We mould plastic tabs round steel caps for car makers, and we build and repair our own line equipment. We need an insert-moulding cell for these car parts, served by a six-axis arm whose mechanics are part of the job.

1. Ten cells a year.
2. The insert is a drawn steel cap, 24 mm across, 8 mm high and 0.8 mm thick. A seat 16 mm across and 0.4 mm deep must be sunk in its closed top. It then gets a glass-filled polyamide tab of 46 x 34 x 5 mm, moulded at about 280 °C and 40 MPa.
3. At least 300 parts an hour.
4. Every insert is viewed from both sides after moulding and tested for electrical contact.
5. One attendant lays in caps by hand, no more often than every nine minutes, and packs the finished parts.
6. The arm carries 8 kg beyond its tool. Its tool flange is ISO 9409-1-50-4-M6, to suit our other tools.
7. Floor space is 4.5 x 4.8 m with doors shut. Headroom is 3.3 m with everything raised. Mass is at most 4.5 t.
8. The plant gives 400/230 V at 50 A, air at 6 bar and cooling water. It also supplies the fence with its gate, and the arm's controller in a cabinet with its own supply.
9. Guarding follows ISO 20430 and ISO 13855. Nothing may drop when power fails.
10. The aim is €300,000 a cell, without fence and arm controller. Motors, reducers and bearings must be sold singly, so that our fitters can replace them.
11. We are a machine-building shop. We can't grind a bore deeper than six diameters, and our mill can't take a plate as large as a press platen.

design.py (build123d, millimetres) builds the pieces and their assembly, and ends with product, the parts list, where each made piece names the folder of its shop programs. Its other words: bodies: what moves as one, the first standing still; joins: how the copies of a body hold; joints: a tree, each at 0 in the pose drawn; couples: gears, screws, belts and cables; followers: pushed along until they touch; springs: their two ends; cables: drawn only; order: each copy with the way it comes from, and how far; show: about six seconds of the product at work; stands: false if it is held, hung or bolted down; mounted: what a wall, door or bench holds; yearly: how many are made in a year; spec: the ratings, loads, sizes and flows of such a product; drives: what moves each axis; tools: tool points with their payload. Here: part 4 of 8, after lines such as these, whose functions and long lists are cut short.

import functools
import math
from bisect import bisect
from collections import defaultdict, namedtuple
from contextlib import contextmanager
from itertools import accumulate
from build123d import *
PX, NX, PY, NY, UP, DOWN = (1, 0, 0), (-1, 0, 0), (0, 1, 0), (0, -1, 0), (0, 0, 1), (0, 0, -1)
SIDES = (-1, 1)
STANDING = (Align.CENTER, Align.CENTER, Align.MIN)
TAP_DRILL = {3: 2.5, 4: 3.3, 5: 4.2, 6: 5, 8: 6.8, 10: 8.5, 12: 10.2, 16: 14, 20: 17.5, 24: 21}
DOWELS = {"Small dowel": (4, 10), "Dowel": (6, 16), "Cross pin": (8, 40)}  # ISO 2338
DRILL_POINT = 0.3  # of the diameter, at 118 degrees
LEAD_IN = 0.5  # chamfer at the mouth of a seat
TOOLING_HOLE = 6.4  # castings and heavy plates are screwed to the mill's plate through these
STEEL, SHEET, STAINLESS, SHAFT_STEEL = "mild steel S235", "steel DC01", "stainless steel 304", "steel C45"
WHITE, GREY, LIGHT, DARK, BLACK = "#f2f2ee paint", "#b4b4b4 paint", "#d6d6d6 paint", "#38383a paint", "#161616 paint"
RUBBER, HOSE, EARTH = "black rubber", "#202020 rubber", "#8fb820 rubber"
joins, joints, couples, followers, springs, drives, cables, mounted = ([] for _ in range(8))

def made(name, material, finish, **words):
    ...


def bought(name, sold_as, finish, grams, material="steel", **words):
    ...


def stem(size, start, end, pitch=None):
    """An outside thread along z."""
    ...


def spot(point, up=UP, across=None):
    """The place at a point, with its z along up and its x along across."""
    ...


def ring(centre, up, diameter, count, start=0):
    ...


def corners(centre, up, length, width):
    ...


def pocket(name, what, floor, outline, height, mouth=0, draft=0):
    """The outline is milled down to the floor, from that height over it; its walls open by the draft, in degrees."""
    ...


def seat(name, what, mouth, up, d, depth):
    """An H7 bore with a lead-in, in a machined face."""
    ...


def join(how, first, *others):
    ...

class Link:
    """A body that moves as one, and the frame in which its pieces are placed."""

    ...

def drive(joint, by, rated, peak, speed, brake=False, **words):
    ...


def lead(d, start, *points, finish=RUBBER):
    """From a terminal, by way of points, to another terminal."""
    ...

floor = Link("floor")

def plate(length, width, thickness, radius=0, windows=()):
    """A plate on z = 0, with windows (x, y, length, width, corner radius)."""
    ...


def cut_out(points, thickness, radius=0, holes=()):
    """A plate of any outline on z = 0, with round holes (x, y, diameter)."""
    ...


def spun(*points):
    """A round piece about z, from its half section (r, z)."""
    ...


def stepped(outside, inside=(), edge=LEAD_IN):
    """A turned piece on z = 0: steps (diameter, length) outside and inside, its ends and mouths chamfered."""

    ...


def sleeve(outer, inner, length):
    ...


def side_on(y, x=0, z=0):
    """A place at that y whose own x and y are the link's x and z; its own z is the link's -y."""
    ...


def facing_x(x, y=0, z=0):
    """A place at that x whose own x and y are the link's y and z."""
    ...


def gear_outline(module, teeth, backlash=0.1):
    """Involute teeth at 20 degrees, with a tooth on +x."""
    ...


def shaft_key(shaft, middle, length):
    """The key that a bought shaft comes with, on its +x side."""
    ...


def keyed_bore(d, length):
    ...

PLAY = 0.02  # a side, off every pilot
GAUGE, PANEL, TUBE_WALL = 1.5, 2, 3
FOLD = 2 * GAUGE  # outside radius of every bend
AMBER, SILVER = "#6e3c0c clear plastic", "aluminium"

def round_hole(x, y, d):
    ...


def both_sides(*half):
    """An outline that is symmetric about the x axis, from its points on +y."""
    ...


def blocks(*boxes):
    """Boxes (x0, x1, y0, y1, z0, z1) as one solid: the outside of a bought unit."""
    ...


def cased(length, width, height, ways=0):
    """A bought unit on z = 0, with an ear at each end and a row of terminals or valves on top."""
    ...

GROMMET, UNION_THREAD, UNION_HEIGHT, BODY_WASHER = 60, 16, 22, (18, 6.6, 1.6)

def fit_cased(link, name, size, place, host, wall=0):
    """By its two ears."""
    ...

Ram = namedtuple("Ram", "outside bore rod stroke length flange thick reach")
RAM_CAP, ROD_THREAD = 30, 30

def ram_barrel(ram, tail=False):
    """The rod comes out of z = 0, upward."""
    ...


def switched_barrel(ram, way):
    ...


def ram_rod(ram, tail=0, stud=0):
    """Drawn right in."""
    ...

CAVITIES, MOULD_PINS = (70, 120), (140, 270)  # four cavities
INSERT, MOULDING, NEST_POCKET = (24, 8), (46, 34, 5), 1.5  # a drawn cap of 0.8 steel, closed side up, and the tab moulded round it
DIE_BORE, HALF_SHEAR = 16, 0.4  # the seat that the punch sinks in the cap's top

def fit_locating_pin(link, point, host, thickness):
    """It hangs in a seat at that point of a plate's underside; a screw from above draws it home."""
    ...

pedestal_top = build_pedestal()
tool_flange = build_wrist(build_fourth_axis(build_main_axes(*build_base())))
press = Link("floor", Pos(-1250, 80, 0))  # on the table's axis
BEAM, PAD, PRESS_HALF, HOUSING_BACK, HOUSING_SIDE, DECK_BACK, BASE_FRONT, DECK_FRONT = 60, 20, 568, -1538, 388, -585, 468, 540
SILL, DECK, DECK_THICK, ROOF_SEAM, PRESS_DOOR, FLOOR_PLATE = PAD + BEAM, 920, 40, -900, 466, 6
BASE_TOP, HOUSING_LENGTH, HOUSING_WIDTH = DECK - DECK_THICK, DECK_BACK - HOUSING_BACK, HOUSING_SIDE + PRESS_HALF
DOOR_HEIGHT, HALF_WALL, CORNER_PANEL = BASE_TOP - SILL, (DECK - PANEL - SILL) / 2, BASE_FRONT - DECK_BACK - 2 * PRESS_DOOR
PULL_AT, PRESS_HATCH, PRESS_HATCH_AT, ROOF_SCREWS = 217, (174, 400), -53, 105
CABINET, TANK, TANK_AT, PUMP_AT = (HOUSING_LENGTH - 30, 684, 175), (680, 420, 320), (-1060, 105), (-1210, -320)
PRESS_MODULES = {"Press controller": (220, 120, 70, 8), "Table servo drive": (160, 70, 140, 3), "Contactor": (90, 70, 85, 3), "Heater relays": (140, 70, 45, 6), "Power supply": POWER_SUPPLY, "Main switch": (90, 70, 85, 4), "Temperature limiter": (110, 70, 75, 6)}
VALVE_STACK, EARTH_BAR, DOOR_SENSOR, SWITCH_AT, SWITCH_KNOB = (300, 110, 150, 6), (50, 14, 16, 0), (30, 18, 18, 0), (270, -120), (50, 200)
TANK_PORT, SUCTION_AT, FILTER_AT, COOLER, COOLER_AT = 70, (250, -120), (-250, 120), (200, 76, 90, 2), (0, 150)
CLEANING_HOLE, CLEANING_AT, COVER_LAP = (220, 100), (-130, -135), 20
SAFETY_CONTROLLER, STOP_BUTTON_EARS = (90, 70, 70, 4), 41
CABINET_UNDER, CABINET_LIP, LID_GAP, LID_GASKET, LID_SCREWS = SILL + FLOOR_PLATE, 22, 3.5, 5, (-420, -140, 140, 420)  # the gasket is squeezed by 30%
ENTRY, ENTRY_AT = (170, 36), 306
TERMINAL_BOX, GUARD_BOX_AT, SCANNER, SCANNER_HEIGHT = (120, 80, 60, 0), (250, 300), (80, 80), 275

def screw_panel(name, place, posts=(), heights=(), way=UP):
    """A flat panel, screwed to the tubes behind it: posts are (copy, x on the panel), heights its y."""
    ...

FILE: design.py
def equip_tank(top, lid):
    fit_cased(top, "Valve stack", VALVE_STACK, Location(), lid, FLOOR_PLATE)
    fit_cased(top, "Oil cooler", COOLER, Pos(*COOLER_AT), lid, FLOOR_PLATE)
    for at in (SUCTION_AT, FILTER_AT):
        top.screw(6, ring((*at, 10), UP, TANK_PORT + 22, 2), DOWN, [(top.put("Tank filter", Pos(*at)), 10)], lid, wall=FLOOR_PLATE)
    cover = top.put("Cleaning cover", Pos(*CLEANING_AT))  # on liquid gasket
    top.screw(6, corners((*CLEANING_AT, FLOOR_PLATE), UP, *(size + COVER_LAP for size in CLEANING_HOLE)), DOWN, [(cover, FLOOR_PLATE)], lid, wall=FLOOR_PLATE)


def build_press_frame():
    side, inner, half, low = PRESS_HALF - BEAM / 2, HOUSING_SIDE - BEAM / 2, BEAM / 2, PAD + BEAM / 2
    stations = (HOUSING_BACK + half, DECK_BACK + half, BASE_FRONT - half)
    post_lines = (stations[1], DECK_BACK + PRESS_DOOR, DECK_BACK + 2 * PRESS_DOOR, stations[2])
    pads = {s: press.put_all("Foot pad", [Pos(x - math.copysign(20, x) * (x != stations[1]), s * side, 0) for x in stations]) for s in SIDES}
    mounted.extend(pads[-1] + pads[1])
    sills = {s: press.weld("Sill", facing_x(HOUSING_BACK, s * side, low), *pads[s]) for s in SIDES}
    cross = [press.weld("Cross beam", spot((x, half - side, low), PY), *sills.values()) for x in stations]
    sills[0] = press.weld("Inner sill", facing_x(HOUSING_BACK + BEAM, inner, low), *cross[:2])
    posts = {s: [press.weld("Base post", Pos(x, s * side, SILL), sills[s]) for x in post_lines] for s in SIDES}
    beams = [press.weld("Deck beam", facing_x(DECK_BACK, s * side, BASE_TOP - half), *posts[s]) for s in SIDES]
    for x in stations[1:]:
        press.weld("Cross beam", spot((x, half - side, BASE_TOP - half), PY), *beams)
    feet = {-side: (sills[-1], sills[-1]), inner: (cross[0], sills[0])}
    housing = [[press.weld("Housing post", Pos(x, y, SILL), foot) for x, foot in zip((stations[0], DECK_BACK - half), feet[y])] for y in feet]
    sole = press.weld("Housing floor", Pos((HOUSING_BACK + DECK_BACK) / 2, (HOUSING_SIDE - PRESS_HALF) / 2, SILL), sills[-1], sills[0])

    bottom = Vector(*TANK_AT, SILL + FLOOR_PLATE)
    tank = press.weld("Tank shell", Pos(bottom), sole)
    ends = [press.weld("Tank end", spot(bottom + (s * TANK[0] / 2, 0, TANK[2] / 2), (s, 0, 0), (0, s, 0)), tank) for s in SIDES]
    lid = press.weld("Tank lid", Pos(bottom + (0, 0, TANK[2])), tank, *ends)
    for s, end in zip(SIDES, ends):
        press.bolt(6, 16, [bottom + (s * (TANK[0] / 2 + PANEL), 0, 20)], (-s, 0, 0), [], end, wall=PANEL)  # drain screw; its bonded seal is left out
    equip_tank(press.within(Pos(bottom + (0, 0, TANK[2] + FLOOR_PLATE))), lid)
    pump = press.put("Pump set", Pos(*PUMP_AT, bottom.Z))
    press.screw(8, corners((*PUMP_AT, bottom.Z + 18), UP, 178, 290), DOWN, [(pump, 18)], sole, wall=FLOOR_PLATE)

    roof = [press.weld("Roof beam", facing_x(HOUSING_BACK, y, DECK - PANEL - half), *pair) for y, pair in zip(feet, housing)]
    for x in (stations[0], ROOF_SEAM, DECK_BACK - half):
        press.weld("Roof cross beam", spot((x, half - side, DECK - PANEL - half), PY), *roof)
    return posts, beams, housing, roof


def watch_floor(front, posts):
    """Two scanners on the front corners watch the floor on three sides, the arm's too, and stop the whole cell. The fence's gate plugs into the box between them.
    Table and arm stand in 0.5 s, so the fields reach 1600 x 0.57 + 1200 - 0.4 x 255 = 2010 beyond them (ISO 13855); behind, the housing keeps a person 1070 off."""
    for s in SIDES:
        local = press.within(spot((BASE_FRONT + PANEL, s * PRESS_HALF, SCANNER_HEIGHT), PX, (0, s, 0)))  # one hangs upside down, so that they don't dazzle each other
        local.screw(5, [(-BEAM / 2, k * 25, 4) for k in SIDES], DOWN, [(local.put("Laser scanner", travel=40), 4), (front, PANEL)], posts[s][3], wall=TUBE_WALL)
    fit_cased(press, "Terminal box", TERMINAL_BOX, facing_x(BASE_FRONT + PANEL, *GUARD_BOX_AT), front, PANEL)
    press.drill(front, (BASE_FRONT + PANEL, *GUARD_BOX_AT), NX, 20, PANEL + 0.5)


def clad_press(posts, housing, roof):
    middle, across, reach = (HOUSING_BACK + DECK_BACK) / 2, (HOUSING_SIDE - PRESS_HALF) / 2, HOUSING_LENGTH / 2 - BEAM / 2
    for z in (SILL + HALF_WALL / 2, SILL + 1.5 * HALF_WALL):
        screw_panel("Housing panel", spot((middle, -PRESS_HALF, z), NY), zip(housing[0], (-reach, reach)), (-120, 120))
        screw_panel("Housing panel", spot((HOUSING_BACK, across, z), NX, NY), zip((housing[1][0], housing[0][0]), (-reach, reach)), (-120, 120))
    screw_panel("Housing strip", spot((middle, HOUSING_SIDE, SILL + HALF_WALL + (FLOOR_PLATE + CABINET[1]) / 2), PY, NX), zip(housing[1], (reach, -reach)), (-30,))
    step = (PRESS_HALF + HOUSING_SIDE + PANEL + 1) / 2
    screw_panel("Step panel", spot((DECK_BACK, step, SILL + DOOR_HEIGHT / 2), NX, NY), [(posts[1][0], step - PRESS_HALF + BEAM / 2 + s * 15) for s in SIDES], (-320, 0, 320), NX)
    for name, start, end, count in (("Rear roof", HOUSING_BACK, ROOF_SEAM, 5), ("Front roof", ROOF_SEAM, DECK_BACK, 3)):
        local, sheet = screw_panel(name, Pos((start + end) / 2, across, DECK - PANEL))
        for s, beam in zip(SIDES, roof):
            local.screw(4, [((k - (count - 1) / 2) * ROOF_SCREWS, s * (HOUSING_WIDTH - BEAM) / 2, PANEL) for k in range(count)], DOWN, [(sheet, PANEL)], beam, wall=TUBE_WALL, button=True)

    height, rows, edge = SILL + DOOR_HEIGHT / 2, (-290, 0, 290), PRESS_DOOR / 2 - 15
    for s in SIDES:
        face = lambda x: spot((x, s * PRESS_HALF, height), (0, s, 0), (-s, 0, 0))
        for k, name in enumerate(("Base door", "Hatch door" if s < 0 else "Base door")):
            local, door = screw_panel(name, face(DECK_BACK + (k + 0.5) * PRESS_DOOR), zip(posts[s][k:], (s * edge, -s * edge)), rows)
            join("press", door, local.put("Flush pull", Pos(0, PULL_AT, PANEL), travel=40))
            if name == "Hatch door":
                hatch = local.put("Press hatch", Pos(0, PRESS_HATCH_AT, PANEL), travel=40)
                local.screw(4, corners((0, PRESS_HATCH_AT, 2 * PANEL), UP, PRESS_HATCH[0] - 20, PRESS_HATCH[1] - 20), DOWN, [(hatch, PANEL)], door, wall=PANEL, button=True)
        screw_panel("Corner panel", face(BASE_FRONT - CORNER_PANEL / 2), zip(posts[s][2:], (s * (CORNER_PANEL / 2 - 15), -s * (CORNER_PANEL / 2 - 15))), rows[::2])
    _, front = screw_panel("Front panel", facing_x(BASE_FRONT, 0, height), [(posts[s][3], s * (PRESS_HALF - BEAM / 2)) for s in SIDES], (-260, 260))
    watch_floor(front, posts)

    local = press.within(spot((middle, HOUSING_SIDE, CABINET_UNDER + CABINET[1] / 2), PY, NX))
    with local.aside("press cabinet"):
        cabinet = local.put("Press cabinet")
        ends = [local.weld("Cabinet end", spot((0, s * CABINET[1] / 2, (CABINET[2] + GAUGE) / 2), (0, -s, 0), (s, 0, 0)), cabinet) for s in SIDES]
    for post, x in zip(housing[1], (reach, -reach)):
        local.screw(5, [(x, y, GAUGE) for y in (-260, 260)], DOWN, [(cabinet, GAUGE)], post, wall=TUBE_WALL)
    board = local.weld("Mounting plate", Pos(0, 0, GAUGE), cabinet)
    modules = [*PRESS_MODULES.items(), *[("Contactor", PRESS_MODULES["Contactor"])] * 2, ("Safety controller", SAFETY_CONTROLLER)]
    for (name, size), at in zip(modules, ((-220, 150), (60, 150), (270, 120), (-220, -120), (60, -120), SWITCH_AT, (-220, -225), (270, 230), (60, -225), (-310, 10))):
        fit_cased(local, name, size, Pos(*at, GAUGE + 3), board, 3)
        for s in SIDES:
            local.drill(cabinet, (at[0] + s * (size[0] / 2 + 7), at[1], GAUGE), DOWN, 8, GAUGE + 0.5)
    fit_cased(local, "Earth bar", EARTH_BAR, Pos(270, -230, GAUGE + 3), board, 3)
    for s in SIDES:
        local.drill(cabinet, (270 + s * (EARTH_BAR[0] / 2 + 7), -230, GAUGE), DOWN, 8, GAUGE + 0.5)
    join("press", cabinet, local.put("Cable entry", Pos(0, ENTRY_AT, 0), travel=30))
    face = CABINET[2] + LID_GAP + GAUGE
    with local.aside("cabinet lid"):
        lid = local.put("Cabinet lid", spot((0, 0, face), DOWN, NX))
        gasket = local.put("Lid gasket", Pos(0, 0, face - GAUGE - LID_GASKET), DOWN, 40)
        join("glue", lid, gasket)
    for s, end in zip(SIDES, ends):
        heads = [Vector(x, s * (CABINET[1] - CABINET_LIP - FOLD) / 2, face) for x in LID_SCREWS]
        local.screw(4, heads, DOWN, [(lid, GAUGE)], end, gap=LID_GAP, wall=GAUGE, button=True)
        for head in heads:
            local.drill(gasket, head - (0, 0, GAUGE), DOWN, 7, LID_GASKET + 0.5)


# ---------------------------------------------------------------- Clamp and table

CLAMP_RAM, EJECTOR_RAM = Ram(215, 180, 100, 180, 270, 290, 35, 85), Ram(60, 40, 22, 150, 240, 104, 15, 95)
OPENING = CLAMP_RAM.stroke - 10  # the mould shuts 10 before the piston's end
LIFT_RAM, INJECTION_RAM = Ram(90, 63, 40, 120, 355, 108, 45, 230), Ram(115, 80, 36, 100, 197, 150, 27, 8)
LIFT_FOOT, LIFT_GLAND, ROD_NUT = (110, 30, 84), (18, 82), (56, 45)
STATION, TIE_BAR, TIE_THREAD, TIE_NUT, TIE_TOP, CROSSHEAD_TOP, CROSSHEAD = 275, 70, 56, (110, 62), 1680, 705, 80
TIE_BARS, BUSH, ANVIL, TABLE = ((0, 0), (-430, 290), (-430, -290)), (86, 120, 104), 59.5, (930, 40)
TABLE_UNDER, TABLE_LIFT, RING_HEIGHT, RING_BALLS = DECK + ANVIL, 0.5, 50, 28  # the shut mould presses the table onto the anvil; opened, springs lift it clear
DISC_SPRINGS, SHOULDER_SCREW, TABLE_PIN = (28, 12.2, ANVIL - RING_HEIGHT), (12, 50, 10, 16), (20, 48, 15)
RING_MODULE, RING_TEETH, TABLE_TEETH, RING_BORE, RING_RACE, RING_CIRCLES = 4, 80, 20, 170, 240, (200, 275)
TABLE_PINION = Vector(0.6, -0.8) * RING_MODULE * (RING_TEETH + TABLE_TEETH) / 2
TABLE_SHAFT, TABLE_MOTOR_SCREWS, ROD_SCREWS = 32, 114, 60
PORT_PAD, HOLDING_VALVE, TRANSDUCER_HEAD = (120, -100), (96, 50, 45), (36, 50)  # the pad's face and middle on the clamp's barrel
VALVE_SCREWS = [(i * 40, j * 18) for i in SIDES for j in SIDES]
MOULD_BASE, MOULD_RISER, MOULD_CORE, MOULD_INSERT, MOULD_BLOCK, MOULD_TOP, PLATEN = 60, 80, 100, 25, 95, 40, 110
PARTING = TABLE_UNDER + TABLE[1] + MOULD_BASE + MOULD_RISER + MOULD_CORE + MOULD_INSERT
PLATEN_UNDER = PARTING + MOULD_INSERT + MOULD_BLOCK + MOULD_TOP
PLATEN_TOP, PLATEN_OUTLINE = PLATEN_UNDER + PLATEN, both_sides((65, 50), (-215, 345), (-490, 345))
CLAMP_CYLINDER = "hydraulic cylinder 180/100, stroke 180, front flange, valve pad, 140 bar, with built-in stroke transducer 24 V"
EJECTOR_CYLINDER = "hydraulic cylinder 40/22, stroke 150, front flange, 140 bar, with two inductive end switches 24 V"
SLEWING_RING = "slewing ring, preloaded four-point ball bearing 170 bore, with dowel holes and 80 teeth of module 4"
TABLE_MOTOR = "servo gear motor 1 kW 400 V, planetary 25 to 1, 80 N m, with brake"

table, platen = Link("table", press.frame), Link("platen", press.frame)
water_mouths, switch_leads = {}, []


def round_nut(bore, outside, height):
    with BuildPart() as nut:
        add(stepped([(outside, height)], [(bore, height)], 1.5))
        with Locations((0, 0, height / 2)), PolarLocations(outside / 2, 6):
            Box(7, 8, height, mode=Mode.SUBTRACT)
    return nut.part


def nut_thread(size, pitch, height):
    return [{**stem(size, 0, height, pitch)[0], "male": False}]


@bought("Clamp barrel", CLAMP_CYLINDER, GREY, 41000)
def make_clamp_barrel():
    face, middle = PORT_PAD
    return ram_barrel(CLAMP_RAM) + blocks((-face, 20 - face, -26, 26, middle - 50, middle + 50)) + spot((0, 0, -CLAMP_RAM.length), DOWN) * stepped([TRANSDUCER_HEAD])


@bought("Holding valve", "load-holding block: two monitored seat valves in series, shut without current, 24 V 30 W each", DARK, 2600)
def make_holding_valve():
    with BuildPart() as valve:
        add(plate(*HOLDING_VALVE, 3))
        with Locations(*[(s * 17, 0, HOLDING_VALVE[2]) for s in SIDES]):
            Cylinder(15, 45, align=STANDING)
    return valve.part


@bought("Clamp rod", CLAMP_CYLINDER, "chrome", 23000)
def make_clamp_rod():
    return ram_rod(CLAMP_RAM)


@bought("Ejector barrel", EJECTOR_CYLINDER, GREY, 3700)
def make_ejector_barrel():
    return switched_barrel(EJECTOR_RAM, NX)


@bought("Ejector rod", EJECTOR_CYLINDER, "chrome", 1100)
def make_ejector_rod():
    return ram_rod(EJECTOR_RAM)


@made("Deck", STEEL, LIGHT)
def make_deck():
    return plate(DECK_FRONT - DECK_BACK - 1, 2 * PRESS_HALF + 2 * PANEL, DECK_THICK, 5, [round_hole(x - (DECK_FRONT + DECK_BACK) / 2, y, d) for x, y, d in [(*at, BUSH[0] + 0.4) for at in TIE_BARS] + [(TABLE_PINION.X, TABLE_PINION.Y, 70.4)]])


@made("Anvil", STEEL, GREY)
def make_anvil():
    return cut_out(both_sides((490, 490), (-520, 490)), ANVIL, 20, [(0, 0, 340), (TABLE_PINION.X, TABLE_PINION.Y, 110), (-STATION, 0, ROD_SCREWS + 40), (STATION, 0, 44), *[(*at, BUSH[1] + 6) for at in TIE_BARS[1:]]])


@made("Tie bar bush", "phosphor bronze", "bronze")
def make_tie_bar_bush():
    return stepped([(BUSH[0], DECK_THICK), (BUSH[1], 12)], [(TIE_BAR + 0.1, DECK_THICK + 12)])


@made("Table", STEEL, LIGHT)
def make_table():
    return plate(TABLE[0], TABLE[0], TABLE[1], TABLE[0] / 2, [round_hole(0, 0, TIE_BAR + 10), *[round_hole(s * STATION, 0, 44) for s in SIDES], *[round_hole(0, s * 380, 60) for s in SIDES]])


@made("Crosshead", STEEL, GREY)
def make_crosshead():
    return cut_out(PLATEN_OUTLINE, CROSSHEAD, 15, [(-STATION, 0, CLAMP_RAM.rod + 6)])


@made("Upper platen", STEEL, LIGHT)
def make_upper_platen():
    return cut_out(PLATEN_OUTLINE, PLATEN, 10, [(-STATION, 0, NOZZLE_WAY), *[(*at, TIE_THREAD + 1) for at in TIE_BARS]])


@bought("Tie bar nut", "round lock nut M56 x 4, 110 across", "blackened steel", 3300, threads=nut_thread(TIE_THREAD, 4, TIE_NUT[1]))
def make_tie_bar_nut():
    return round_nut(TIE_THREAD, *TIE_NUT)


@bought("Slewing ring inner", SLEWING_RING, "grey steel", 8500)
def make_slewing_ring_inner():
    bore, r = RING_BORE / 2, RING_RACE / 2 - 0.05
    return spun((bore, 0), (r, 0), (r, RING_BALLS - 5), (r + 5.05, RING_BALLS), (r, RING_BALLS + 5), (r, RING_HEIGHT), (bore, RING_HEIGHT))


@made("Tie bar", "alloy steel 42CrMo4", "chrome", threads=stem(TIE_THREAD, TIE_TOP - CROSSHEAD_TOP, PLATEN_TOP - CROSSHEAD_TOP - 12, 4))
def make_tie_bar():
    shoulder, length = PLATEN_UNDER - CROSSHEAD_TOP, TIE_TOP - CROSSHEAD_TOP
    return spun((0, 0), (TIE_BAR / 2, 0), (TIE_BAR / 2, shoulder), (TIE_THREAD / 2, shoulder), (TIE_THREAD / 2, length - 3), (TIE_THREAD / 2 - 3, length), (0, length))


@bought("Slewing ring gear", SLEWING_RING, "grey steel", 12500)
def make_slewing_ring_gear():
    with BuildPart() as gear:
        extrude(Pos(0, 0, 10) * Face(gear_outline(RING_MODULE, RING_TEETH, 0.2)), RING_HEIGHT - 10, dir=UP)
        add(spun((0, 0), (RING_RACE / 2, 0), (RING_RACE / 2, RING_BALLS - 5.05), (RING_RACE / 2 + 5.05, RING_BALLS), (RING_RACE / 2, RING_BALLS + 5.05), (RING_RACE / 2, RING_HEIGHT), (0, RING_HEIGHT)), mode=Mode.SUBTRACT)
    return gear.part


@bought("Disc springs", "stack of six disc springs 28 x 12.2 x 1.25 in series, DIN 2093, free length 12.6, 570 N/mm", "blackened steel", 30)
def make_disc_springs():
    """Eight stacks carry the 6 kN of table and moulds with 12 kN; with the table down, the ring bears 14 kN and the anvil the rest."""
    return sleeve(*DISC_SPRINGS)


@bought("Shoulder screw", "shoulder screw 12 x 50, M10, ISO 7379", "blackened steel", 68, threads=stem(SHOULDER_SCREW[2], 0, -SHOULDER_SCREW[3]))
def make_shoulder_screw():
    """Its shoulder stands on z = 0."""
    d, length, thread, stub = SHOULDER_SCREW
    with BuildPart() as screw:
        add(Pos(0, 0, -stub) * stepped([(thread, stub), (d, length), (18, 9)]))
        with BuildSketch(Plane.XY.offset(length + 9)):
            RegularPolygon(3, 6, major_radius=False)
        extrude(amount=-5, mode=Mode.SUBTRACT)
    return screw.part


@bought("Table pin", "hardened and ground guide pillar 20 x 48, with a press-in end 15 long", "bright steel", 115)
def make_table_pin():
    d, length, seated = TABLE_PIN
    return stepped([(d + 0.03, seated), (d - 0.03, length - seated)], edge=1)


@made("Table pinion", SHAFT_STEEL, "bright steel")
def make_table_pinion():
    with BuildPart() as pinion:
        extrude(Face(gear_outline(RING_MODULE, TABLE_TEETH, 0.2)), 30, dir=UP)
        add(keyed_bore(TABLE_SHAFT - 0.02, 30), mode=Mode.SUBTRACT)
    return pinion.part


@bought("Table motor", TABLE_MOTOR, DARK, 9500)
def make_table_motor():
    with BuildPart() as motor:
        add(blocks((-66, 66, -66, 66, -12, 0), (-48, 48, -48, 48, -300, -110)))
        add(spun((0, -110), (42, -110), (42, 0), (35, 0), (35, 20), (0, 20)))
        add(spun((0, -60), (20, -60), (20, -20), (TABLE_SHAFT / 2 + 0.05, -20), (TABLE_SHAFT / 2 + 0.05, 20), (0, 20)), mode=Mode.SUBTRACT)
    return motor.part


@bought("Table motor shaft", TABLE_MOTOR, "bright steel", 700)
def make_table_motor_shaft():
    with BuildPart() as shaft:
        add(spun((0, -59.9), (19.9, -59.9), (19.9, -20.1), (TABLE_SHAFT / 2, -20.1), (TABLE_SHAFT / 2, 90), (0, 90)))
        add(shaft_key(TABLE_SHAFT, 69, 40))
    return shaft.part


@bought("Eye bolt", "lifting eye M24, 1.8 t", WHITE, 850, threads=stem(24, 0, -36))
def make_eye_bolt():
    with BuildPart() as eye:
        add(spun((0, -36), (12, -36), (12, 0), (25, 0), (25, 8), (14, 20), (0, 20)))
        with Locations(side_on(0, 0, 52)):
            Torus(35, 10)
    return eye.part


# ---------------------------------------------------------------- Mould: two lower halves and one upper

MOULD, MOULD_OUTLINE = (250, 380), both_sides((150, 200), (95, 290), (-150, 290))  # corners cut to swing past the tie bars
CAVITY_INSERT, CAVITY, CAVITY_DEPTH, EJECTOR_PLATE, EJECTOR_PIN, SPRUE = (220, 140), MOULDING[:2], 4, (200, 220), 8, (12, 12)
INSERT_SEAT, RETURN_SPRING, SPRING_AT = INSERT[1] - MOULDING[2], (20, 2, 118), (85, 50)  # the shot: 30 cm3 on 60 cm2, 240 kN at 40 MPa
MOULD_SCREWS, MOULD_CLAMPS, CYAN, RED, YELLOW = (190, 330), (150, 490), "#19dfe6 paint", "#e01414 paint", "#ecdc14 paint"
PIN_LENGTH, RUNNER, GATE, VENT, CAVITY_DRAFT = MOULD_RISER + MOULD_CORE + MOULD_INSERT - 12 - CAVITY_DEPTH, (6.5, 32), (3.5, 2), (5, 0.5), 2
COLD_SPRUE, SLUG_WELL, NOZZLE_SEAT = 7, 8, (15.5, 2)  # the sprue stays 25 under the cup plate; the seat's radius and depth
SPRUE_LAND, SPRUE_HEATER, SPRUE_ROOM, INSULATOR = 3, 22, 25, (50, 3, 5)  # only the land touches cooled steel: with the ring the bush loses about 100 of its 300 W
CORE_PIN = (22.3, 7.2, 12)  # its head fills an insert's bore of 22.4; the shank
EJECTOR_PINS = [(x, s * CAVITIES[1] / 2 + k * 18) for x in (-CAVITIES[0] / 2, CAVITIES[0] / 2) for s in SIDES for k in SIDES] + [(0, s * CAVITIES[1] / 2) for s in SIDES]  # under the tabs' ends and the runner
RETURN_PINS, CAVITY_DOWELS, FRAME_DOWELS, GUIDE_BUSH = (116, 44), (110, 196), (204, 120), (24, 20, MOULD_INSERT)
WATER_DEPTH, WATER_LINES = 16, (35, 70)  # under the cavity plate; their spacing in the lower and the upper half
WATER_BLOCK, TABLE_BLOCK_AT, PLATEN_BLOCKS, CARRIAGE_BLOCK = (76, 40, 40, 4), -85, (-90, -202), 85
EJECTOR_SWITCH, EJECTOR_SWITCH_AT = (70, 34, 22, 0), (119, 70)
COUPLING_PORTS = (-22, -8, 8, 22)  # plugs and hoses leave along the mould's face, inside the circle that the tie bars leave free


@made("Mould base", SHAFT_STEEL, CYAN)
def make_mould_base():
    return cut_out(MOULD_OUTLINE, MOULD_BASE, 10, [(0, 0, 44)])


@made("Mould riser", SHAFT_STEEL, CYAN)
def make_mould_riser():
    return plate(MOULD[0], 60, MOULD_RISER)


@made("Core plate", SHAFT_STEEL, CYAN)
def make_core_plate():
    return plate(*MOULD, MOULD_CORE, 5)


@made("Mould frame", SHAFT_STEEL, "#1c8c96 paint")
def make_mould_frame():
    return plate(*MOULD, MOULD_INSERT, 5, [(0, 0, CAVITY_INSERT[1] + 4, CAVITY_INSERT[0] + 4, 1), *[round_hole(x, y, 26) for x, y, _ in corners((0, 0, 0), UP, *MOULD_SCREWS)]])


@made("Lower cavity", "alloy steel 42CrMo4", "bright steel")
def make_lower_cavity():
    return plate(*CAVITY_INSERT, MOULD_INSERT)


@made("Upper cavity", "alloy steel 42CrMo4", "bright steel")
def make_upper_cavity():
    return plate(*CAVITY_INSERT, MOULD_INSERT)


@made("Ejector plate", STEEL, "bright steel")
def make_ejector_plate():
    return plate(*EJECTOR_PLATE, 12, 5)


@made("Pin retainer", STEEL, "bright steel")
def make_pin_retainer():
    return plate(EJECTOR_PLATE[1] - 40, EJECTOR_PLATE[0] - 60, 12)


def headed_pin(length):
    return spun((0, 0), (7, 0), (7, 5), (EJECTOR_PIN / 2 - 0.02, 5), (EJECTOR_PIN / 2 - 0.02, length), (0, length))


@bought("Ejector pin", "hardened ejector pin 8, cut to length", "bright steel", 75)
def make_ejector_pin():
    return headed_pin(PIN_LENGTH)


@bought("Sprue puller", "hardened sprue puller 8 with Z hook and flats on its head, cut to length", "bright steel", 72)
def make_sprue_puller():
    top, root = PIN_LENGTH - 2, PIN_LENGTH - SLUG_WELL
    with BuildPart() as puller:
        add(headed_pin(top))
        Box(20, 10, top, align=STANDING, mode=Mode.INTERSECT)
        with BuildSketch(Plane.XZ):
            Polygon((-1, root), (5, root), (5, top), (1, top), align=None)
        extrude(amount=5, both=True, mode=Mode.SUBTRACT)
    return puller.part


@bought("Guide bush", "self-lubricating bronze guide bush 20 x 24 x 25", "bronze", 30, "phosphor bronze")
def make_guide_bush():
    outside, bore, length = GUIDE_BUSH
    return stepped([(outside + 0.03, length)], [(bore, length)])


@bought("Water block", "water manifold, flow and return, six ports", SILVER, 450, "aluminium")
def make_water_block():
    return cased(*WATER_BLOCK)


@made("Return spring", "spring steel", "grey steel")
def make_return_spring():
    return sleeve(RETURN_SPRING[0], RETURN_SPRING[0] - 2 * RETURN_SPRING[1], RETURN_SPRING[2])


@bought("Sprue bush", "heated sprue bush 22 x 120, land 12 x 3, seat R15.5, 230 V 300 W, with twin thermocouple", "bright steel", 480)
def make_sprue_bush():
    """The heater runs in air down to the gate, and only the short cone under that sets."""
    nose, heater, neck, (radius, depth) = SPRUE[0] / 2 - 0.01, SPRUE_HEATER / 2, MOULD_INSERT + MOULD_BLOCK, NOZZLE_SEAT
    top, under, rim = neck + SPRUE[1], neck + INSULATOR[1], INSULATOR[0] / 2
    tip = [(2, 0), (nose, 0), (nose, SPRUE_LAND), (nose - 1, SPRUE_LAND), (nose - 1, COLD_SPRUE + 1), (heater, COLD_SPRUE + 1)]
    with BuildPart() as bush:
        add(spun(*tip, (heater, under), (rim, under), (rim, top), (2.5, top), (2.5, COLD_SPRUE + 4), (1.25, COLD_SPRUE)))
        with Locations((0, 0, top - depth + radius)):
            Sphere(radius, mode=Mode.SUBTRACT)
    return bush.part


@bought("Insulating ring", "centring and insulating ring for a 22 sprue bush, mica laminate, 0.3 W/m K, to 500 C and 250 MPa", "#c8b48c plastic", 12, "mica")
def make_insulating_ring():
    d, thick, spigot = INSULATOR
    return stepped([(SPRUE_ROOM - 2 * PLAY, spigot), (d, thick)], [(SPRUE_HEATER + 0.1, spigot + thick)], 0.3)


@made("Core pin", "alloy steel 42CrMo4", "bright steel")
def make_core_pin():
    """It backs an insert's wall and top against the melt; the recess takes what the punch has sunk."""
    (head, high, shank), under = CORE_PIN, MOULD_INSERT - CAVITY_DEPTH - INSERT_SEAT - 1
    r, tight = head / 2, shank / 2 + 0.015
    return spun((0, -under), (tight - LEAD_IN, -under), (tight, LEAD_IN - under), (tight, 0), (r, 0), (r, high - 1), (r - 1, high), (0, high))


pocket("Core pin", "Recess", Pos(0, 0, CORE_PIN[1] - HALF_SHEAR), Circle(DIE_BORE / 2 + 0.2), HALF_SHEAR)


@made("Upper mould block", SHAFT_STEEL, CYAN)
def make_upper_mould_block():
    return plate(*MOULD, MOULD_BLOCK, 5)


@made("Mould top plate", SHAFT_STEEL, CYAN)
def make_mould_top_plate():
    return cut_out(MOULD_OUTLINE, MOULD_TOP, 10, [(0, 0, 80)])


@made("Manifold bracket", STEEL, CYAN)
def make_manifold_bracket():
    return plate(120, 280, 10, 5)


@bought("Junction box", "mould junction box with two lids, and two M12 sockets in its side", RED, 900, "aluminium")
def make_junction_box():
    return blocks((-40, 40, -120, 106, 0, 46), (-30, 30, 30, 96, 46, 54), (-30, 30, -110, -60, 46, 54), *[(-52, -40, y - 7, y + 7, 8, 22) for y in (0, 40)])


@bought("Ejector switch", "inductive switch for an ejector plate's home position, 24 V", RED, 90, "ABS")
def make_ejector_switch():
    return cased(*EJECTOR_SWITCH)


@bought("Sensor box", "mould sensor box with a 24-pole plug", RED, 1100, "aluminium")
def make_sensor_box():
    return blocks((-80, 80, -42, 42, 0, 60), (-50, 80, -30, 42, 60, 130))


@bought("Coupling block", "water coupling block with four cocks, and four ports G1/4 in its end", YELLOW, 900, "brass")
def make_coupling_block():
    return blocks((-45, 45, -30, 30, 0, 30), *[(x - 8, x + 8, y - 8, y + 8, 30, 44) for x in (-16, 16) for y in (-16, 16)], *[(45, 51, y - 6, y + 6, 9, 21) for y in COUPLING_PORTS])


@bought("Flow manifold", "water manifold 55 x 255, six ports, flow", "#d8a818 paint", 1200, "aluminium")
def make_flow_manifold():
    return water_manifold(255)


@bought("Return manifold", "water manifold 55 x 200, four ports, return", "#2f9c50 paint", 950, "aluminium")
def make_return_manifold():
    return water_manifold(200)


def water_manifold(length):
    with BuildPart() as manifold:
        add(facing_x(0, 0, 30) * stepped([(55, length)], edge=3))
        add(blocks((-40, 30, -15, 15, 0, 8), (0, 30, -15, 15, 8, 20)))
    return manifold.part


def machine_cavities():
    pattern, bottom = corners((0, 0, 0), UP, *CAVITIES[::-1]), MOULD_INSERT - CAVITY_DEPTH
    for name, depth in (("Lower cavity", CAVITY_DEPTH), ("Upper cavity", MOULDING[2] - CAVITY_DEPTH)):
        lean = depth * math.tan(math.radians(CAVITY_DRAFT))
        for x, y, _ in pattern:
            pocket(name, "Cavity", Pos(x, y, MOULD_INSERT - depth), RectangleRounded(CAVITY[0] - 2 * lean, CAVITY[1] - 2 * lean, 6 - lean), depth, draft=CAVITY_DRAFT)
    name = "Lower cavity"
    pocket(name, "Runner", Pos(0, 0, bottom), SlotOverall(CAVITIES[1] + 4, RUNNER[0]), CAVITY_DEPTH, draft=CAVITY_DRAFT)
    for s in SIDES:
        pocket(name, "Branch of the runner", Pos(s * CAVITIES[1] / 2, 0, bottom), SlotOverall(*RUNNER[::-1], rotation=90), CAVITY_DEPTH, draft=CAVITY_DRAFT)
    for x, y, _ in pattern:
        seat(name, "Seat of an insert", (x, y, bottom), UP, INSERT[0] + 0.1, INSERT_SEAT)
    for x, y, _ in pattern:
        pocket(name, "Gate", Pos(x, y - math.copysign(CAVITY[1] / 2 + 1, y), MOULD_INSERT - GATE[1]), SlotOverall(10, GATE[0], rotation=90), GATE[1])
    for x, y, _ in pattern:
        pocket(name, "Vent", Pos(x, y + math.copysign(CAVITY[1] / 2 + 13, y), MOULD_INSERT - VENT[1]), SlotOverall(22, VENT[0], rotation=90), VENT[1])  # its land is stoned 0.02 deep at the try-out


def fit_box(link, name, place, host, spread, thick, wall=0):
    local = link.within(place)
    box = local.put(name, travel=80)
    under = min(thick, 36)
    local.screw(5, [(x, y, under) for x, y in spread], DOWN, [(box, under)], host, wall=wall, sink=thick - under)


def water_line(link, block, x, z, length):
    """A channel along y, drilled from both ends, with a union in each. Gives the two points where hoses leave them."""
    mouths = []
    for way in (Vector(NY), Vector(PY)):
        at = Vector(x, 0, z) + way * length / 2
        link.drill(block, at, -way, TAP_DRILL[UNION_THREAD], length / 2 + 1, tap=UNION_THREAD, tap_depth=14)
        link.put("Hose union", spot(at, way), way, 20)
        mouths.append((link, at + way * UNION_HEIGHT, way))
    return mouths


def cool(mould, block, spacing, z):
    """Two channels run along the rows of cavities. A hose links them at one end; gives the other two mouths."""
    (first, inlet), (second, outlet) = (water_line(mould, block, s * spacing / 2, z, MOULD[1]) for s in SIDES)
    lead(10, first, (mould, (0, -MOULD[1] / 2 - 75, z), PX), second, finish=HOSE)
    return inlet, outlet


def pipe_lower_mould(mould, n, mouths, z):
    """From the table's manifold to the coupling block at that height, and on to the channels."""
    side, manifold = MOULD[1] / 2, Vector(0, TABLE_BLOCK_AT, TABLE_UNDER + TABLE[1] + 20)
    ports = [(mould, (MOULD[0] / 2 + 15, 176, z + up), PY) for up in COUPLING_PORTS]
    for k, s in enumerate(SIDES):
        lead(10, ports[2 + k], (mould, (80, side + 65 - 15 * k, z + 15 + 15 * k), NX), mouths[k], finish=HOSE)
        way = Vector(mould.way(PX))
        round_corner = [(mould, (80, side + 35, z + COUPLING_PORTS[k]), NX), (mould, (-100, side + 25, z - 40 + 14 * k), NX), (mould, (-165, side - 50, z - 70 + 14 * k), NY)]
        lead(10, ports[k], *round_corner, (table, manifold + way * WATER_BLOCK[0] / 2 + (0, 9 * s, 0), way), finish=HOSE)


def build_lower_mould(n, top):
    """Its x points away from the table's axis."""
    mould = table.within(Rot(0, 0, 180 * (n - 1)) * Pos(STATION, 0, TABLE_UNDER + TABLE[1]))
    ejector, under, quarter = Link(f"ejector plate {n}", mould.frame), MOULD_BASE + MOULD_RISER, Rot(0, 0, 90)
    with mould.aside(f"lower mould {n}", UP, 400):
        sole = mould.put("Mould base")
        with ejector.aside(f"ejector {n}"):
            pusher = ejector.put("Ejector plate", Pos(0, 0, MOULD_BASE))
            feet, returns, centre = [Vector(x, y, MOULD_BASE + 12) for x, y in EJECTOR_PINS], corners((0, 0, MOULD_BASE + 12), UP, *RETURN_PINS)[1:3], Vector(0, 0, MOULD_BASE + 12)
            ejector.put("Sprue puller", Pos(centre))
            ejector.put_all("Ejector pin", map(Pos, feet + returns))
            retainer = ejector.put("Pin retainer", Pos(0, 0, MOULD_BASE + 12) * quarter)
            ejector.screw(6, [(s * 50, 0, MOULD_BASE + 24) for s in SIDES], DOWN, [(retainer, 12)], pusher, wall=8)
        switch = fit_cased(mould, "Ejector switch", EJECTOR_SWITCH, Pos(*EJECTOR_SWITCH_AT, MOULD_BASE) * quarter, sole)
        switch_leads.append((switch, mould))
        risers = mould.put_all("Mould riser", [Pos(0, s * (MOULD[1] - 60) / 2, MOULD_BASE) for s in SIDES])
        for s, riser in zip(SIDES, risers):
            mould.dowel("Cross pin", [(0, s * (MOULD[1] - 60) / 2, MOULD_BASE)], UP, sole, riser)
        seats = [Vector(*SPRING_AT) * s + (0, 0, MOULD_BASE + 12) for s in SIDES]
        for at, coil in zip(seats, mould.put_all("Return spring", map(Pos, seats))):
            springs.append({"copy": coil, "from": [ejector.body, mould.at(*at)], "to": [table.body, mould.at(*(at + (0, 0, RETURN_SPRING[2])))]})
        with mould.aside(f"core {n}"):
            core = mould.put("Core plate", Pos(0, 0, under))
            cavity = mould.put("Lower cavity", Pos(0, 0, under + MOULD_CORE) * quarter)
            mould.dowel("Cross pin", corners((0, 0, under + MOULD_CORE), UP, *CAVITY_DOWELS)[::3], UP, core, cavity)
            beds = corners((0, 0, under + MOULD_CORE + MOULD_INSERT - CAVITY_DEPTH - INSERT_SEAT), UP, *CAVITIES)
            for point in beds:
                mould.drill(cavity, point, DOWN, CORE_PIN[2], MOULD_INSERT - CAVITY_DEPTH, ream=True)
            join("press", cavity, *mould.put_all("Core pin", map(Pos, beds), travel=40))
            rim = mould.put("Mould frame", Pos(0, 0, under + MOULD_CORE))
            mould.dowel("Cross pin", corners((0, 0, under + MOULD_CORE), UP, *FRAME_DOWELS)[1:3], UP, core, rim)
            join("press", rim, *mould.put_all("Guide bush", map(Pos, corners((0, 0, under + MOULD_CORE), UP, *MOULD_PINS)), travel=40))
            mould.screw(8, [(0, s * 98, under) for s in SIDES], UP, [(core, MOULD_CORE)], cavity)
            mould.screw(8, [(s * 102, 0, under) for s in SIDES], UP, [(core, MOULD_CORE)], rim)
        for s, riser in zip(SIDES, risers):
            mould.dowel("Cross pin", [(0, s * (MOULD[1] - 60) / 2, under)], UP, riser, core)
        for s, riser in zip(SIDES, risers):
            mould.screw(12, [(k * MOULD_SCREWS[0] / 2, s * MOULD_SCREWS[1] / 2, under + MOULD_CORE) for k in SIDES], DOWN, [(core, MOULD_CORE), (riser, MOULD_RISER)], sole)
        fit_box(mould, "Junction box", facing_x(MOULD[0] / 2, -100, under + 45), core, [(s * 20, 0) for s in SIDES], 46)
        fit_box(mould, "Coupling block", facing_x(MOULD[0] / 2, 125, under + 45), core, [(s * 36, 0) for s in SIDES], 30)
        pipe_lower_mould(mould, n, cool(mould, core, WATER_LINES[0], under + MOULD_CORE - WATER_DEPTH), under + 45)
    mould.dowel("Cross pin", [(0, s * MOULD_CLAMPS[1] / 2, 0) for s in SIDES], UP, top, sole)
    mould.screw(16, corners((0, 0, MOULD_BASE), UP, *MOULD_CLAMPS), DOWN, [(sole, MOULD_BASE)], top, wall=TABLE[1])
    for at in seats:
        mould.drill(core, (at.X, at.Y, under), UP, RETURN_SPRING[0] + 1, at.Z + RETURN_SPRING[2] - under - DRILL_POINT)
    for point in (*feet, *returns, centre):
        room = SlotOverall(22, 10.2, rotation=90) if point is centre else Circle(7.5)
        pocket("Pin retainer", "Room of a head", spot(*mould.own(retainer, point + (0, 0, 5.05), DOWN)), room, 5.05)
        mould.drill(retainer, point + (0, 0, 12), DOWN, EJECTOR_PIN + 0.5, 9)
        mould.drill(core, (point.X, point.Y, under), UP, EJECTOR_PIN + 1, MOULD_CORE + 0.5)
        mould.drill(cavity, (point.X, point.Y, under + MOULD_CORE), UP, EJECTOR_PIN, MOULD_INSERT + 2, ream=True)
    for point in corners((0, 0, under + MOULD_CORE), UP, *MOULD_PINS):
        mould.drill(rim, point + (0, 0, MOULD_INSERT), DOWN, GUIDE_BUSH[0], MOULD_INSERT + 2, ream=True)
        mould.drill(core, point, DOWN, 21, 8)
    ejector.joint(ejector.body, "slide", table, (0, 0, MOULD_BASE), UP, (0, MOULD_RISER - 30), **({"after": {"clamp": OPENING}} if n == 2 else {}))
    return pusher

def build_upper_mould(host):
    mould = platen.within(Pos(-STATION, 0, PARTING) * Rot(0, 0, 180))
    top = MOULD_INSERT + MOULD_BLOCK
    with mould.aside("upper mould", DOWN):
        with mould.aside("upper block"):
            block = mould.put("Upper mould block", Pos(0, 0, MOULD_INSERT))
            cavity = mould.put("Upper cavity", spot((0, 0, MOULD_INSERT), DOWN, PY), DOWN)
            mould.dowel("Cross pin", corners((0, 0, MOULD_INSERT), UP, *CAVITY_DOWELS)[::3], DOWN, block, cavity)
            mould.screw(8, [(0, s * 98, top) for s in SIDES], DOWN, [(block, MOULD_BLOCK)], cavity)
            d, length = DOWELS["Dowel"]
            strikers = corners((0, 0, -CAVITY_DEPTH), UP, *RETURN_PINS)[1:3]  # as the mould shuts they drive the two return pins home, should the springs not
            join("press", cavity, *mould.put_all("Dowel", map(Pos, strikers), DOWN, 30))
            for point in strikers:
                mould.drill(cavity, (point.X, point.Y, 0), UP, d, length - CAVITY_DEPTH, ream=True)
            for point in corners((0, 0, 0), UP, *MOULD_PINS)[::3]:
                fit_locating_pin(mould, point + (0, 0, MOULD_INSERT), block, MOULD_BLOCK)
        lid = mould.put("Mould top plate", Pos(0, 0, top))
        mould.dowel("Cross pin", corners((0, 0, top), UP, *FRAME_DOWELS)[1:3], UP, block, lid)
        for point in [Vector(0, s * 98) for s in SIDES] + corners((0, 0, 0), UP, *MOULD_PINS)[::3]:
            mould.drill(lid, point + (0, 0, top), UP, 15, 9)  # room of a head
        mould.screw(12, corners((0, 0, MOULD_INSERT + 30), UP, 210, MOULD_SCREWS[1] - 110), UP, [(block, MOULD_BLOCK - 30)], lid, sink=30)
        mould.drill(block, (0, 0, top), DOWN, SPRUE_ROOM, MOULD_BLOCK + 2, ream=True)  # with air round the bush's heater
        mould.drill(cavity, (0, 0, 0), UP, SPRUE[0], MOULD_INSERT + 2, ream=True)
        mould.drill(cavity, (0, 0, MOULD_INSERT), DOWN, SPRUE_ROOM, MOULD_INSERT - SPRUE_LAND - DRILL_POINT * (SPRUE_ROOM - SPRUE[0]))
        insulator = mould.put("Insulating ring", Pos(0, 0, top - INSULATOR[2]))
        mould.screw(5, [(0, s * 19, top + SPRUE[1]) for s in SIDES], DOWN, [(mould.put("Sprue bush"), SPRUE[1] - INSULATOR[1]), (insulator, INSULATOR[1])], block)
        mould.drill(lid, (MOULD_OUTLINE[0][0], 0, top + MOULD_TOP / 2), NX, 10, 112)  # way of the bush's lead
        for point in corners((0, 0, top), UP, *MOULD_SCREWS):
            mould.drill(block, point, DOWN, TOOLING_HOLE, MOULD_BLOCK / 2 + 1)
            mould.drill(block, point - (0, 0, MOULD_BLOCK), UP, TOOLING_HOLE, MOULD_BLOCK / 2 + 1)
        water_mouths["upper mould"] = cool(mould, block, WATER_LINES[1], MOULD_INSERT + WATER_DEPTH)
        fit_box(mould, "Sensor box", spot((-MOULD[0] / 2, -110, top - 48), NX, NY), block, [(-66, s * 25) for s in SIDES], 60)  # in front, where nothing of the lower mould lies close under it
        fit_box(mould, "Coupling block", facing_x(MOULD[0] / 2, 90, top - 32), block, [(s * 36, 0) for s in SIDES], 30)  # over 100 clear of the lower mould's boxes
        side = mould.within(spot((-75, 290, top + MOULD_TOP - 141), PY, NX))
        bracket = side.put("Manifold bracket", travel=80)
        side.screw(8, [(s * 35, 121, 10) for s in SIDES], DOWN, [(bracket, 10)], lid)
        for name, z in (("Flow manifold", -24), ("Return manifold", -109)):
            manifold = side.put(name, Pos(25, z, 10), travel=80)
            side.screw(5, [(x, z, 18) for x in (-6, 12)], DOWN, [(manifold, 8)], bracket, wall=10)
    mould.dowel("Cross pin", [(0, s * MOULD_CLAMPS[1] / 2, top + MOULD_TOP) for s in SIDES], DOWN, host, lid)  # in place of a locating ring, as the platen is too large for the mill
    mould.screw(16, corners((0, 0, top), UP, *MOULD_CLAMPS), UP, [(lid, MOULD_TOP)], host)
    return block


def seat_table(rim, teeth):
    """Two pins in bushes centre and turn the table; it floats on disc springs, under the heads of shoulder screws."""
    face, (d, _, seated) = DECK + RING_HEIGHT, TABLE_PIN
    pins, seats = ([Vector(*polar(RING_CIRCLES[1] / 2, s * a), face) for s in SIDES for a in angles] for angles in ((90,), (40, 65, 115, 140)))
    join("press", teeth, *rim.put_all("Table pin", [Pos(at - (0, 0, seated)) for at in pins], travel=40))
    stacks = rim.put_all("Disc springs", map(Pos, seats), travel=40)
    with table.aside("table plate"):
        top = table.put("Table", Pos(0, 0, TABLE_UNDER))
        join("press", top, *table.put_all("Guide bush", [Pos(at.X, at.Y, TABLE_UNDER) for at in pins], DOWN, 40))
    for at in pins:
        rim.drill(teeth, at, DOWN, d, seated, ream=True)
        table.drill(top, (at.X, at.Y, TABLE_UNDER + TABLE[1]), DOWN, GUIDE_BUSH[0], TABLE[1] + 2, ream=True)  # in one jig with the moulds' dowel holes
    for at, stack in zip(seats, stacks):
        table.drill(top, (at.X, at.Y, TABLE_UNDER + TABLE[1]), DOWN, SHOULDER_SCREW[0] + 0.5, TABLE[1] + 0.5)
        springs.append({"copy": stack, "from": [rim.body, rim.at(*at)], "to": [table.body, table.at(at.X, at.Y, TABLE_UNDER)]})
    rim.screw_in("Shoulder screw", seats, UP, teeth, SHOULDER_SCREW[2], SHOULDER_SCREW[3] + 3)
    table.joint("table lift", "slide", rim, pins[0] + (0, 0, 20), UP, (0, TABLE_LIFT), after={"clamp": OPENING}, holds_by="load")
    return top


def build_table(beams):
    middle, rim, pinion, rod = (DECK_FRONT + DECK_BACK) / 2, Link("table ring", press.frame), Link("table pinion", press.frame), Link("ejector", press.frame)
    with press.aside("deck and table", UP, 900):
        deck = press.put("Deck", Pos(middle, 0, BASE_TOP))
        for at in TIE_BARS:
            bush = press.put("Tie bar bush", Pos(*at, BASE_TOP))
            press.screw(6, ring((*at, DECK + 12), UP, BUSH[2], 3), DOWN, [(bush, 12)], deck)  # set from the ring's dowel holes with a gauge
        anvil = press.put("Anvil", Pos(0, 0, DECK))
        press.screw(16, corners((0, 0, BASE_TOP), UP, 660, 860), UP, [(deck, DECK_THICK)], anvil)
        facing = math.degrees(math.atan2(TABLE_PINION.Y, TABLE_PINION.X))
        place = Pos(TABLE_PINION + (0, 0, BASE_TOP)) * Rot(0, 0, facing + 180 + 180 / TABLE_TEETH)
        motor = press.lay("Table motor", Pos(place.position)), pinion.lay("Table motor shaft", place)
        press.bring(motor, DOWN)
        press.screw(8, corners(place.position - (0, 0, 12), UP, TABLE_MOTOR_SCREWS, TABLE_MOTOR_SCREWS), UP, [(motor[0], 12)], deck)
        gear = pinion.put("Table pinion", place * Pos(0, 0, 60))
        join("press", motor[1], gear)  # keyed, and shrunk on at 150 C
        with press.aside("clamp", DOWN, 500):
            clamp = Pos(-STATION, 0, CROSSHEAD_TOP - CROSSHEAD)
            rams = platen.lay("Clamp barrel", clamp), press.lay("Clamp rod", clamp * Pos(0, 0, OPENING))
            press.bring(rams)
            crosshead = platen.put("Crosshead", Pos(0, 0, CROSSHEAD_TOP - CROSSHEAD))
            platen.screw(20, ring(clamp.position - (0, 0, CLAMP_RAM.thick), UP, 252, 8, 22.5), UP, [(rams[0], CLAMP_RAM.thick)], crosshead)
            pad = clamp * spot((-PORT_PAD[0], 0, PORT_PAD[1]), NX, UP)  # no hose lies between the valve and the oil that carries the platen (ISO 20430)
            fit_box(platen, "Holding valve", pad, rams[0], VALVE_SCREWS, HOLDING_VALVE[2])
        press.bolt(20, 70, ring((-STATION, 0, DECK), UP, ROD_SCREWS, 4, 45), DOWN, [(deck, DECK_THICK)], rams[1])  # 246 kN of opening pull: 250 MPa
        ejector = press.lay("Ejector barrel", Pos(STATION, 0, BASE_TOP)), rod.lay("Ejector rod", Pos(STATION, 0, BASE_TOP))
        press.drill(deck, (STATION, 0, DECK), DOWN, EJECTOR_RAM.rod + 2, DECK_THICK + 0.5)
        press.bring(ejector, DOWN)
        press.screw(8, ring((STATION, 0, BASE_TOP - EJECTOR_RAM.thick), UP, 84, 4, 45), UP, [(ejector[0], EJECTOR_RAM.thick)], deck)
        race, teeth = press.lay("Slewing ring inner", Pos(0, 0, DECK)), rim.lay("Slewing ring gear", Pos(0, 0, DECK) * Rot(0, 0, facing))
        press.bring([race, teeth])
        press.dowel("Cross pin", ring((0, 0, DECK), UP, RING_CIRCLES[0], 2, 90), UP, deck, race)
        press.screw(8, ring((0, 0, DECK + 38), UP, RING_CIRCLES[0], 6), DOWN, [(race, 38)], deck, sink=12)
        top = seat_table(rim, teeth)
    for s, beam in zip(SIDES, beams):
        press.screw(8, [(x, s * (PRESS_HALF - BEAM + 12), DECK) for x in (-480, 12, 390)], DOWN, [(deck, DECK_THICK)], beam, wall=TUBE_WALL)
    pushers = [build_lower_mould(n, top) for n in (1, 2)]
    fit_cased(table, "Water block", WATER_BLOCK, Pos(0, TABLE_BLOCK_AT, TABLE_UNDER + TABLE[1]), top)

    rim.joint("table", "hinge", floor, (0, 0, DECK + RING_BALLS), UP, (0, 180), after={"clamp": OPENING, "table lift": TABLE_LIFT})
    pinion.joint("table pinion", "hinge", floor, place.position, UP)
    couples.append({"follows": "table pinion", "drive": "table", "ratio": -RING_TEETH / TABLE_TEETH, "between": [gear, teeth]})
    drive("table", motor, 300, 800, 120, True)
    rod.joint("ejector", "slide", floor, (STATION, 0, BASE_TOP), UP, (0, EJECTOR_RAM.stroke))
    followers.append({"joint": "ejector plate 1", "between": [pushers[0], ejector[1]], "toward": -1})
    drive("ejector", ejector, 15000, 17500, 150)
    platen.joint("clamp", "slide", floor, (-STATION, 0, CROSSHEAD_TOP), UP, (0, OPENING))
    drive("clamp", rams[::-1], 240000, 350000, 35, True)  # its brake is the holding valve on the barrel
    return deck, crosshead


def build_platen(crosshead):
    for at in TIE_BARS:
        bar = platen.put("Tie bar", Pos(*at, CROSSHEAD_TOP), travel=900)
        platen.screw(16, ring((*at, CROSSHEAD_TOP - CROSSHEAD), UP, 38, 3), UP, [(crosshead, CROSSHEAD)], bar)
        platen.tap(bar, (*at, TIE_TOP), DOWN, 16, 24)  # for a lifting eye
    with platen.aside("upper platen", UP, 600):
        upper = platen.put("Upper platen", Pos(0, 0, PLATEN_UNDER))
        build_upper_mould(upper)
    platen.put_all("Tie bar nut", [Pos(*at, PLATEN_TOP) for at in TIE_BARS])
    platen.screw_in("Eye bolt", [(-310, s * 295, PLATEN_TOP) for s in SIDES], UP, upper, 24, 42)
    for y in PLATEN_BLOCKS:
        fit_cased(platen, "Water block", WATER_BLOCK, spot((PLATEN_OUTLINE[2][0], y, PLATEN_UNDER + 40), NX), upper)
    return upper


# ---------------------------------------------------------------- Injection unit

LIFTS, INJECTORS, GUIDE_AT, GUIDE_ROD, GUIDE_FOOT = (109, -148), 142, (-145, -194), (50, 950), (80, 50, 66)
LIFT_BLOCK, FOOT_PLATE, THROAT, HEAD_PLATE, YOKE, SPINDLE_HOUSING = 35, 40, (110, 125), 45, 50, (130, 80)
LIFT_BLOCK_SCREWS, NOZZLE_WAY, NOZZLE_WAY_RIM, HEATER_LEAD = (115, 143), 140, (170, 6), (-16, 20)
HEAD_UNDER = PLATEN_TOP + LIFT_BLOCK + LIFT_RAM.length + LIFT_RAM.reach + 10
FOOT_UNDER, INJECTOR_TOP, NOZZLE_TIP = HEAD_UNDER - THROAT[1] - FOOT_PLATE, HEAD_UNDER + HEAD_PLATE + INJECTION_RAM.thick, PLATEN_UNDER - MOULD_TOP + SPRUE[1] - NOZZLE_SEAT[1]
SHOT, SCREW, NOZZLE, BARREL, BARREL_FLANGE, BARREL_GUARD, HEATER = 35, 25, 65, 70, (121, 25), (125, 420), (80, 90)
YOKE_UNDER, BARREL_LENGTH = INJECTOR_TOP + INJECTION_RAM.reach + SHOT, FOOT_UNDER - NOZZLE_TIP - NOZZLE
SCREW_TIP = NOZZLE_TIP + NOZZLE + SHOT + 2
SCREW_LENGTH, THRUST_BEARING, SPINDLE_BOTTOM = YOKE_UNDER + 25.1 - SCREW_TIP, (50, 70, 14), YOKE_UNDER - 5
HOPPER, HOPPER_BOX, FUNNEL, FUNNEL_ANGLE, FEED_TUBE, FEED_FLANGE, FEED_AT = 290, 132, 210, 31, 50, 6, 2125
FEED_BORE, NECK, NECK_SCREWS, HOPPER_SLIDE, HOPPER_SLIDE_TRAVEL = 44, (100, 110), (80, 90), (-80, 125), 50
NOZZLE_NECK, NOZZLE_RADIUS, NOZZLE_SPIGOT, NOZZLE_HEATER, NOZZLE_HEATER_AT = 30, 15, 3, (37, 27), 13
BARREL_TAIL, FEED_PORT, SPINDLE_BUSH, SCREW_MOTOR_PILOT, SPINDLE_SOCKET = 50, 32, (55, 50, 40), (70, 3), 30
JOURNAL, WASHER_SEAT = (49.94, 50), 10  # pressed in, the bush closes from 50.06 to 50.01, which leaves 0.07 of play
BAND_HEIGHTS = [FOOT_UNDER - 190 - k * (HEATER[1] + 20) for k in range(4)]
FEED_RUN = STATION - THROAT[0] / 2 - FEED_FLANGE
LIFT_CYLINDER = "hydraulic cylinder 63/40, stroke 120, foot flange with built-in load-holding valve, 140 bar, with two inductive end switches 24 V"
INJECTION_CYLINDER = "hydraulic cylinder 80/36, stroke 100, through rod, front flange, rear cap with built-in load-holding valve, 140 bar"
SCREW_MOTOR = "orbit hydraulic motor 100 cm3, 190 N m, 250 rpm, shaft 25 with key"
STROKE_SENSOR = "linear potentiometer, stroke 110, 0.05% linear, 10 V, with driver lug"
SENSOR_BODY, SENSOR_AT, SENSOR_ROD, SENSOR_LUG = (20, 40, FOOT_PLATE + THROAT[1] + HEAD_PLATE), (88, 95), (6, 210), (62, 4)  # on the carriage's far side


def carriage_plate(thickness, ears, hole, centre):
    """It joins the two injection cylinders, the guide rod and its ears."""
    with BuildPart() as part:
        with BuildSketch() as outline:
            SlotCenterToCenter(2 * INJECTORS, 156, rotation=90)
            for start, end, wide in [((0, -INJECTORS + 30), GUIDE_AT, 76)] + [((0, s * -INJECTORS), Vector(LIFTS) * s, 66) for s in SIDES] * ears:
                SlotCenterPoint((Vector(start) + Vector(end)) / 2, end, wide)
            with Locations(GUIDE_AT):
                Circle(GUIDE_ROD[0] / 2 + 0.6, mode=Mode.SUBTRACT)
            with Locations(*[(0, s * INJECTORS) for s in SIDES]):
                Circle(hole / 2, mode=Mode.SUBTRACT)
            Circle(centre / 2, mode=Mode.SUBTRACT)
            if ears:
                with Locations(*[Vector(LIFTS) * s for s in SIDES]):
                    Circle(ROD_THREAD / 2 + 0.5, mode=Mode.SUBTRACT)
        extrude(amount=thickness)
    return part.part


@made("Lift block", STEEL, GREY)
def make_lift_block():
    """One plate under both lift cylinders: it is shifted on its screws until the nozzle is centred."""
    half = [(140, -90), (166, -90), (166, -205), (52, -205), (-50, -180), (-140, -100)]
    return cut_out([(-s * x, -s * y) for s in SIDES for x, y in half][::-1], LIFT_BLOCK, 6, [(0, 0, NOZZLE_WAY)])


@bought("Lift barrel", LIFT_CYLINDER, LIGHT, 13500)
def make_lift_barrel():
    with BuildPart() as barrel:
        add(switched_barrel(LIFT_RAM, PY))
        add(Pos(0, 0, -LIFT_RAM.length) * plate(LIFT_FOOT[0], *LIFT_FOOT[:2], 4))
        add(Pos(0, 0, -LIFT_GLAND[0] - 0.5) * sleeve(LIFT_RAM.flange + 2, LIFT_RAM.flange - 2, 1), mode=Mode.SUBTRACT)  # seam of the gland
    return barrel.part


@bought("Lift rod", LIFT_CYLINDER, "chrome", 4900, threads=stem(ROD_THREAD, LIFT_RAM.reach + 30, LIFT_RAM.reach + 92, 2))
def make_lift_rod():
    return ram_rod(LIFT_RAM, stud=92)


@bought("Injection barrel", INJECTION_CYLINDER, LIGHT, 12000)
def make_injection_barrel():
    return ram_barrel(INJECTION_RAM, tail=True)


@bought("Injection rod", INJECTION_CYLINDER, "chrome", 4700, threads=stem(ROD_THREAD, INJECTION_RAM.reach + YOKE - 15, INJECTION_RAM.reach + YOKE + 48, 2))
def make_injection_rod():
    return ram_rod(INJECTION_RAM, 275, YOKE + 48)


@bought("Stroke sensor", STROKE_SENSOR, SILVER, 320, "aluminium")
def make_stroke_sensor():
    """The rod comes out of z = 0, upward."""
    r, bottom = SENSOR_ROD[0] / 2 + 0.05, -INJECTION_RAM.stroke - 30
    with BuildPart() as body:
        add(Pos(0, 0, -SENSOR_BODY[2]) * plate(*SENSOR_BODY, 2))
        add(spun((0, 0), (r, 0), (r, -10), (6, -10), (6, bottom), (0, bottom)), mode=Mode.SUBTRACT)
    return body.part


@bought("Stroke sensor rod", STROKE_SENSOR, "bright steel", 80)
def make_stroke_sensor_rod():
    """It hangs from its lug, which lies on z = 0."""
    (d, length), (reach, thick) = SENSOR_ROD, SENSOR_LUG
    with BuildPart() as rod:
        add(spun((0, 0), (d / 2, 0), (d / 2, 10 - length), (5.95, 10 - length), (5.95, -length), (0, -length)))
        add(blocks((-reach - 7, 7, -7, 7, 0, thick)))
    return rod.part


@bought("Rod nut", "round lock nut M30 x 2, 56 across", "blackened steel", 580, threads=nut_thread(ROD_THREAD, 2, ROD_NUT[1]))
def make_rod_nut():
    return round_nut(ROD_THREAD, *ROD_NUT)


@made("Guide rod", SHAFT_STEEL, "grey steel")
def make_guide_rod():
    return sleeve(GUIDE_ROD[0], 0, GUIDE_ROD[1])


@made("Guide foot", STEEL, LIGHT)
def make_guide_foot():
    return stepped([(GUIDE_FOOT[0], 14), (58, GUIDE_FOOT[1] - 14)], [(GUIDE_ROD[0] + 0.2, GUIDE_FOOT[1])])


@made("Carriage head", STEEL, LIGHT)
def make_carriage_head():
    return carriage_plate(HEAD_PLATE, True, INJECTION_RAM.outside + 1, SCREW + 6)


@made("Carriage foot", STEEL, LIGHT)
def make_carriage_foot():
    return carriage_plate(FOOT_PLATE, False, INJECTION_RAM.rod + 4, BARREL_TAIL + 3)
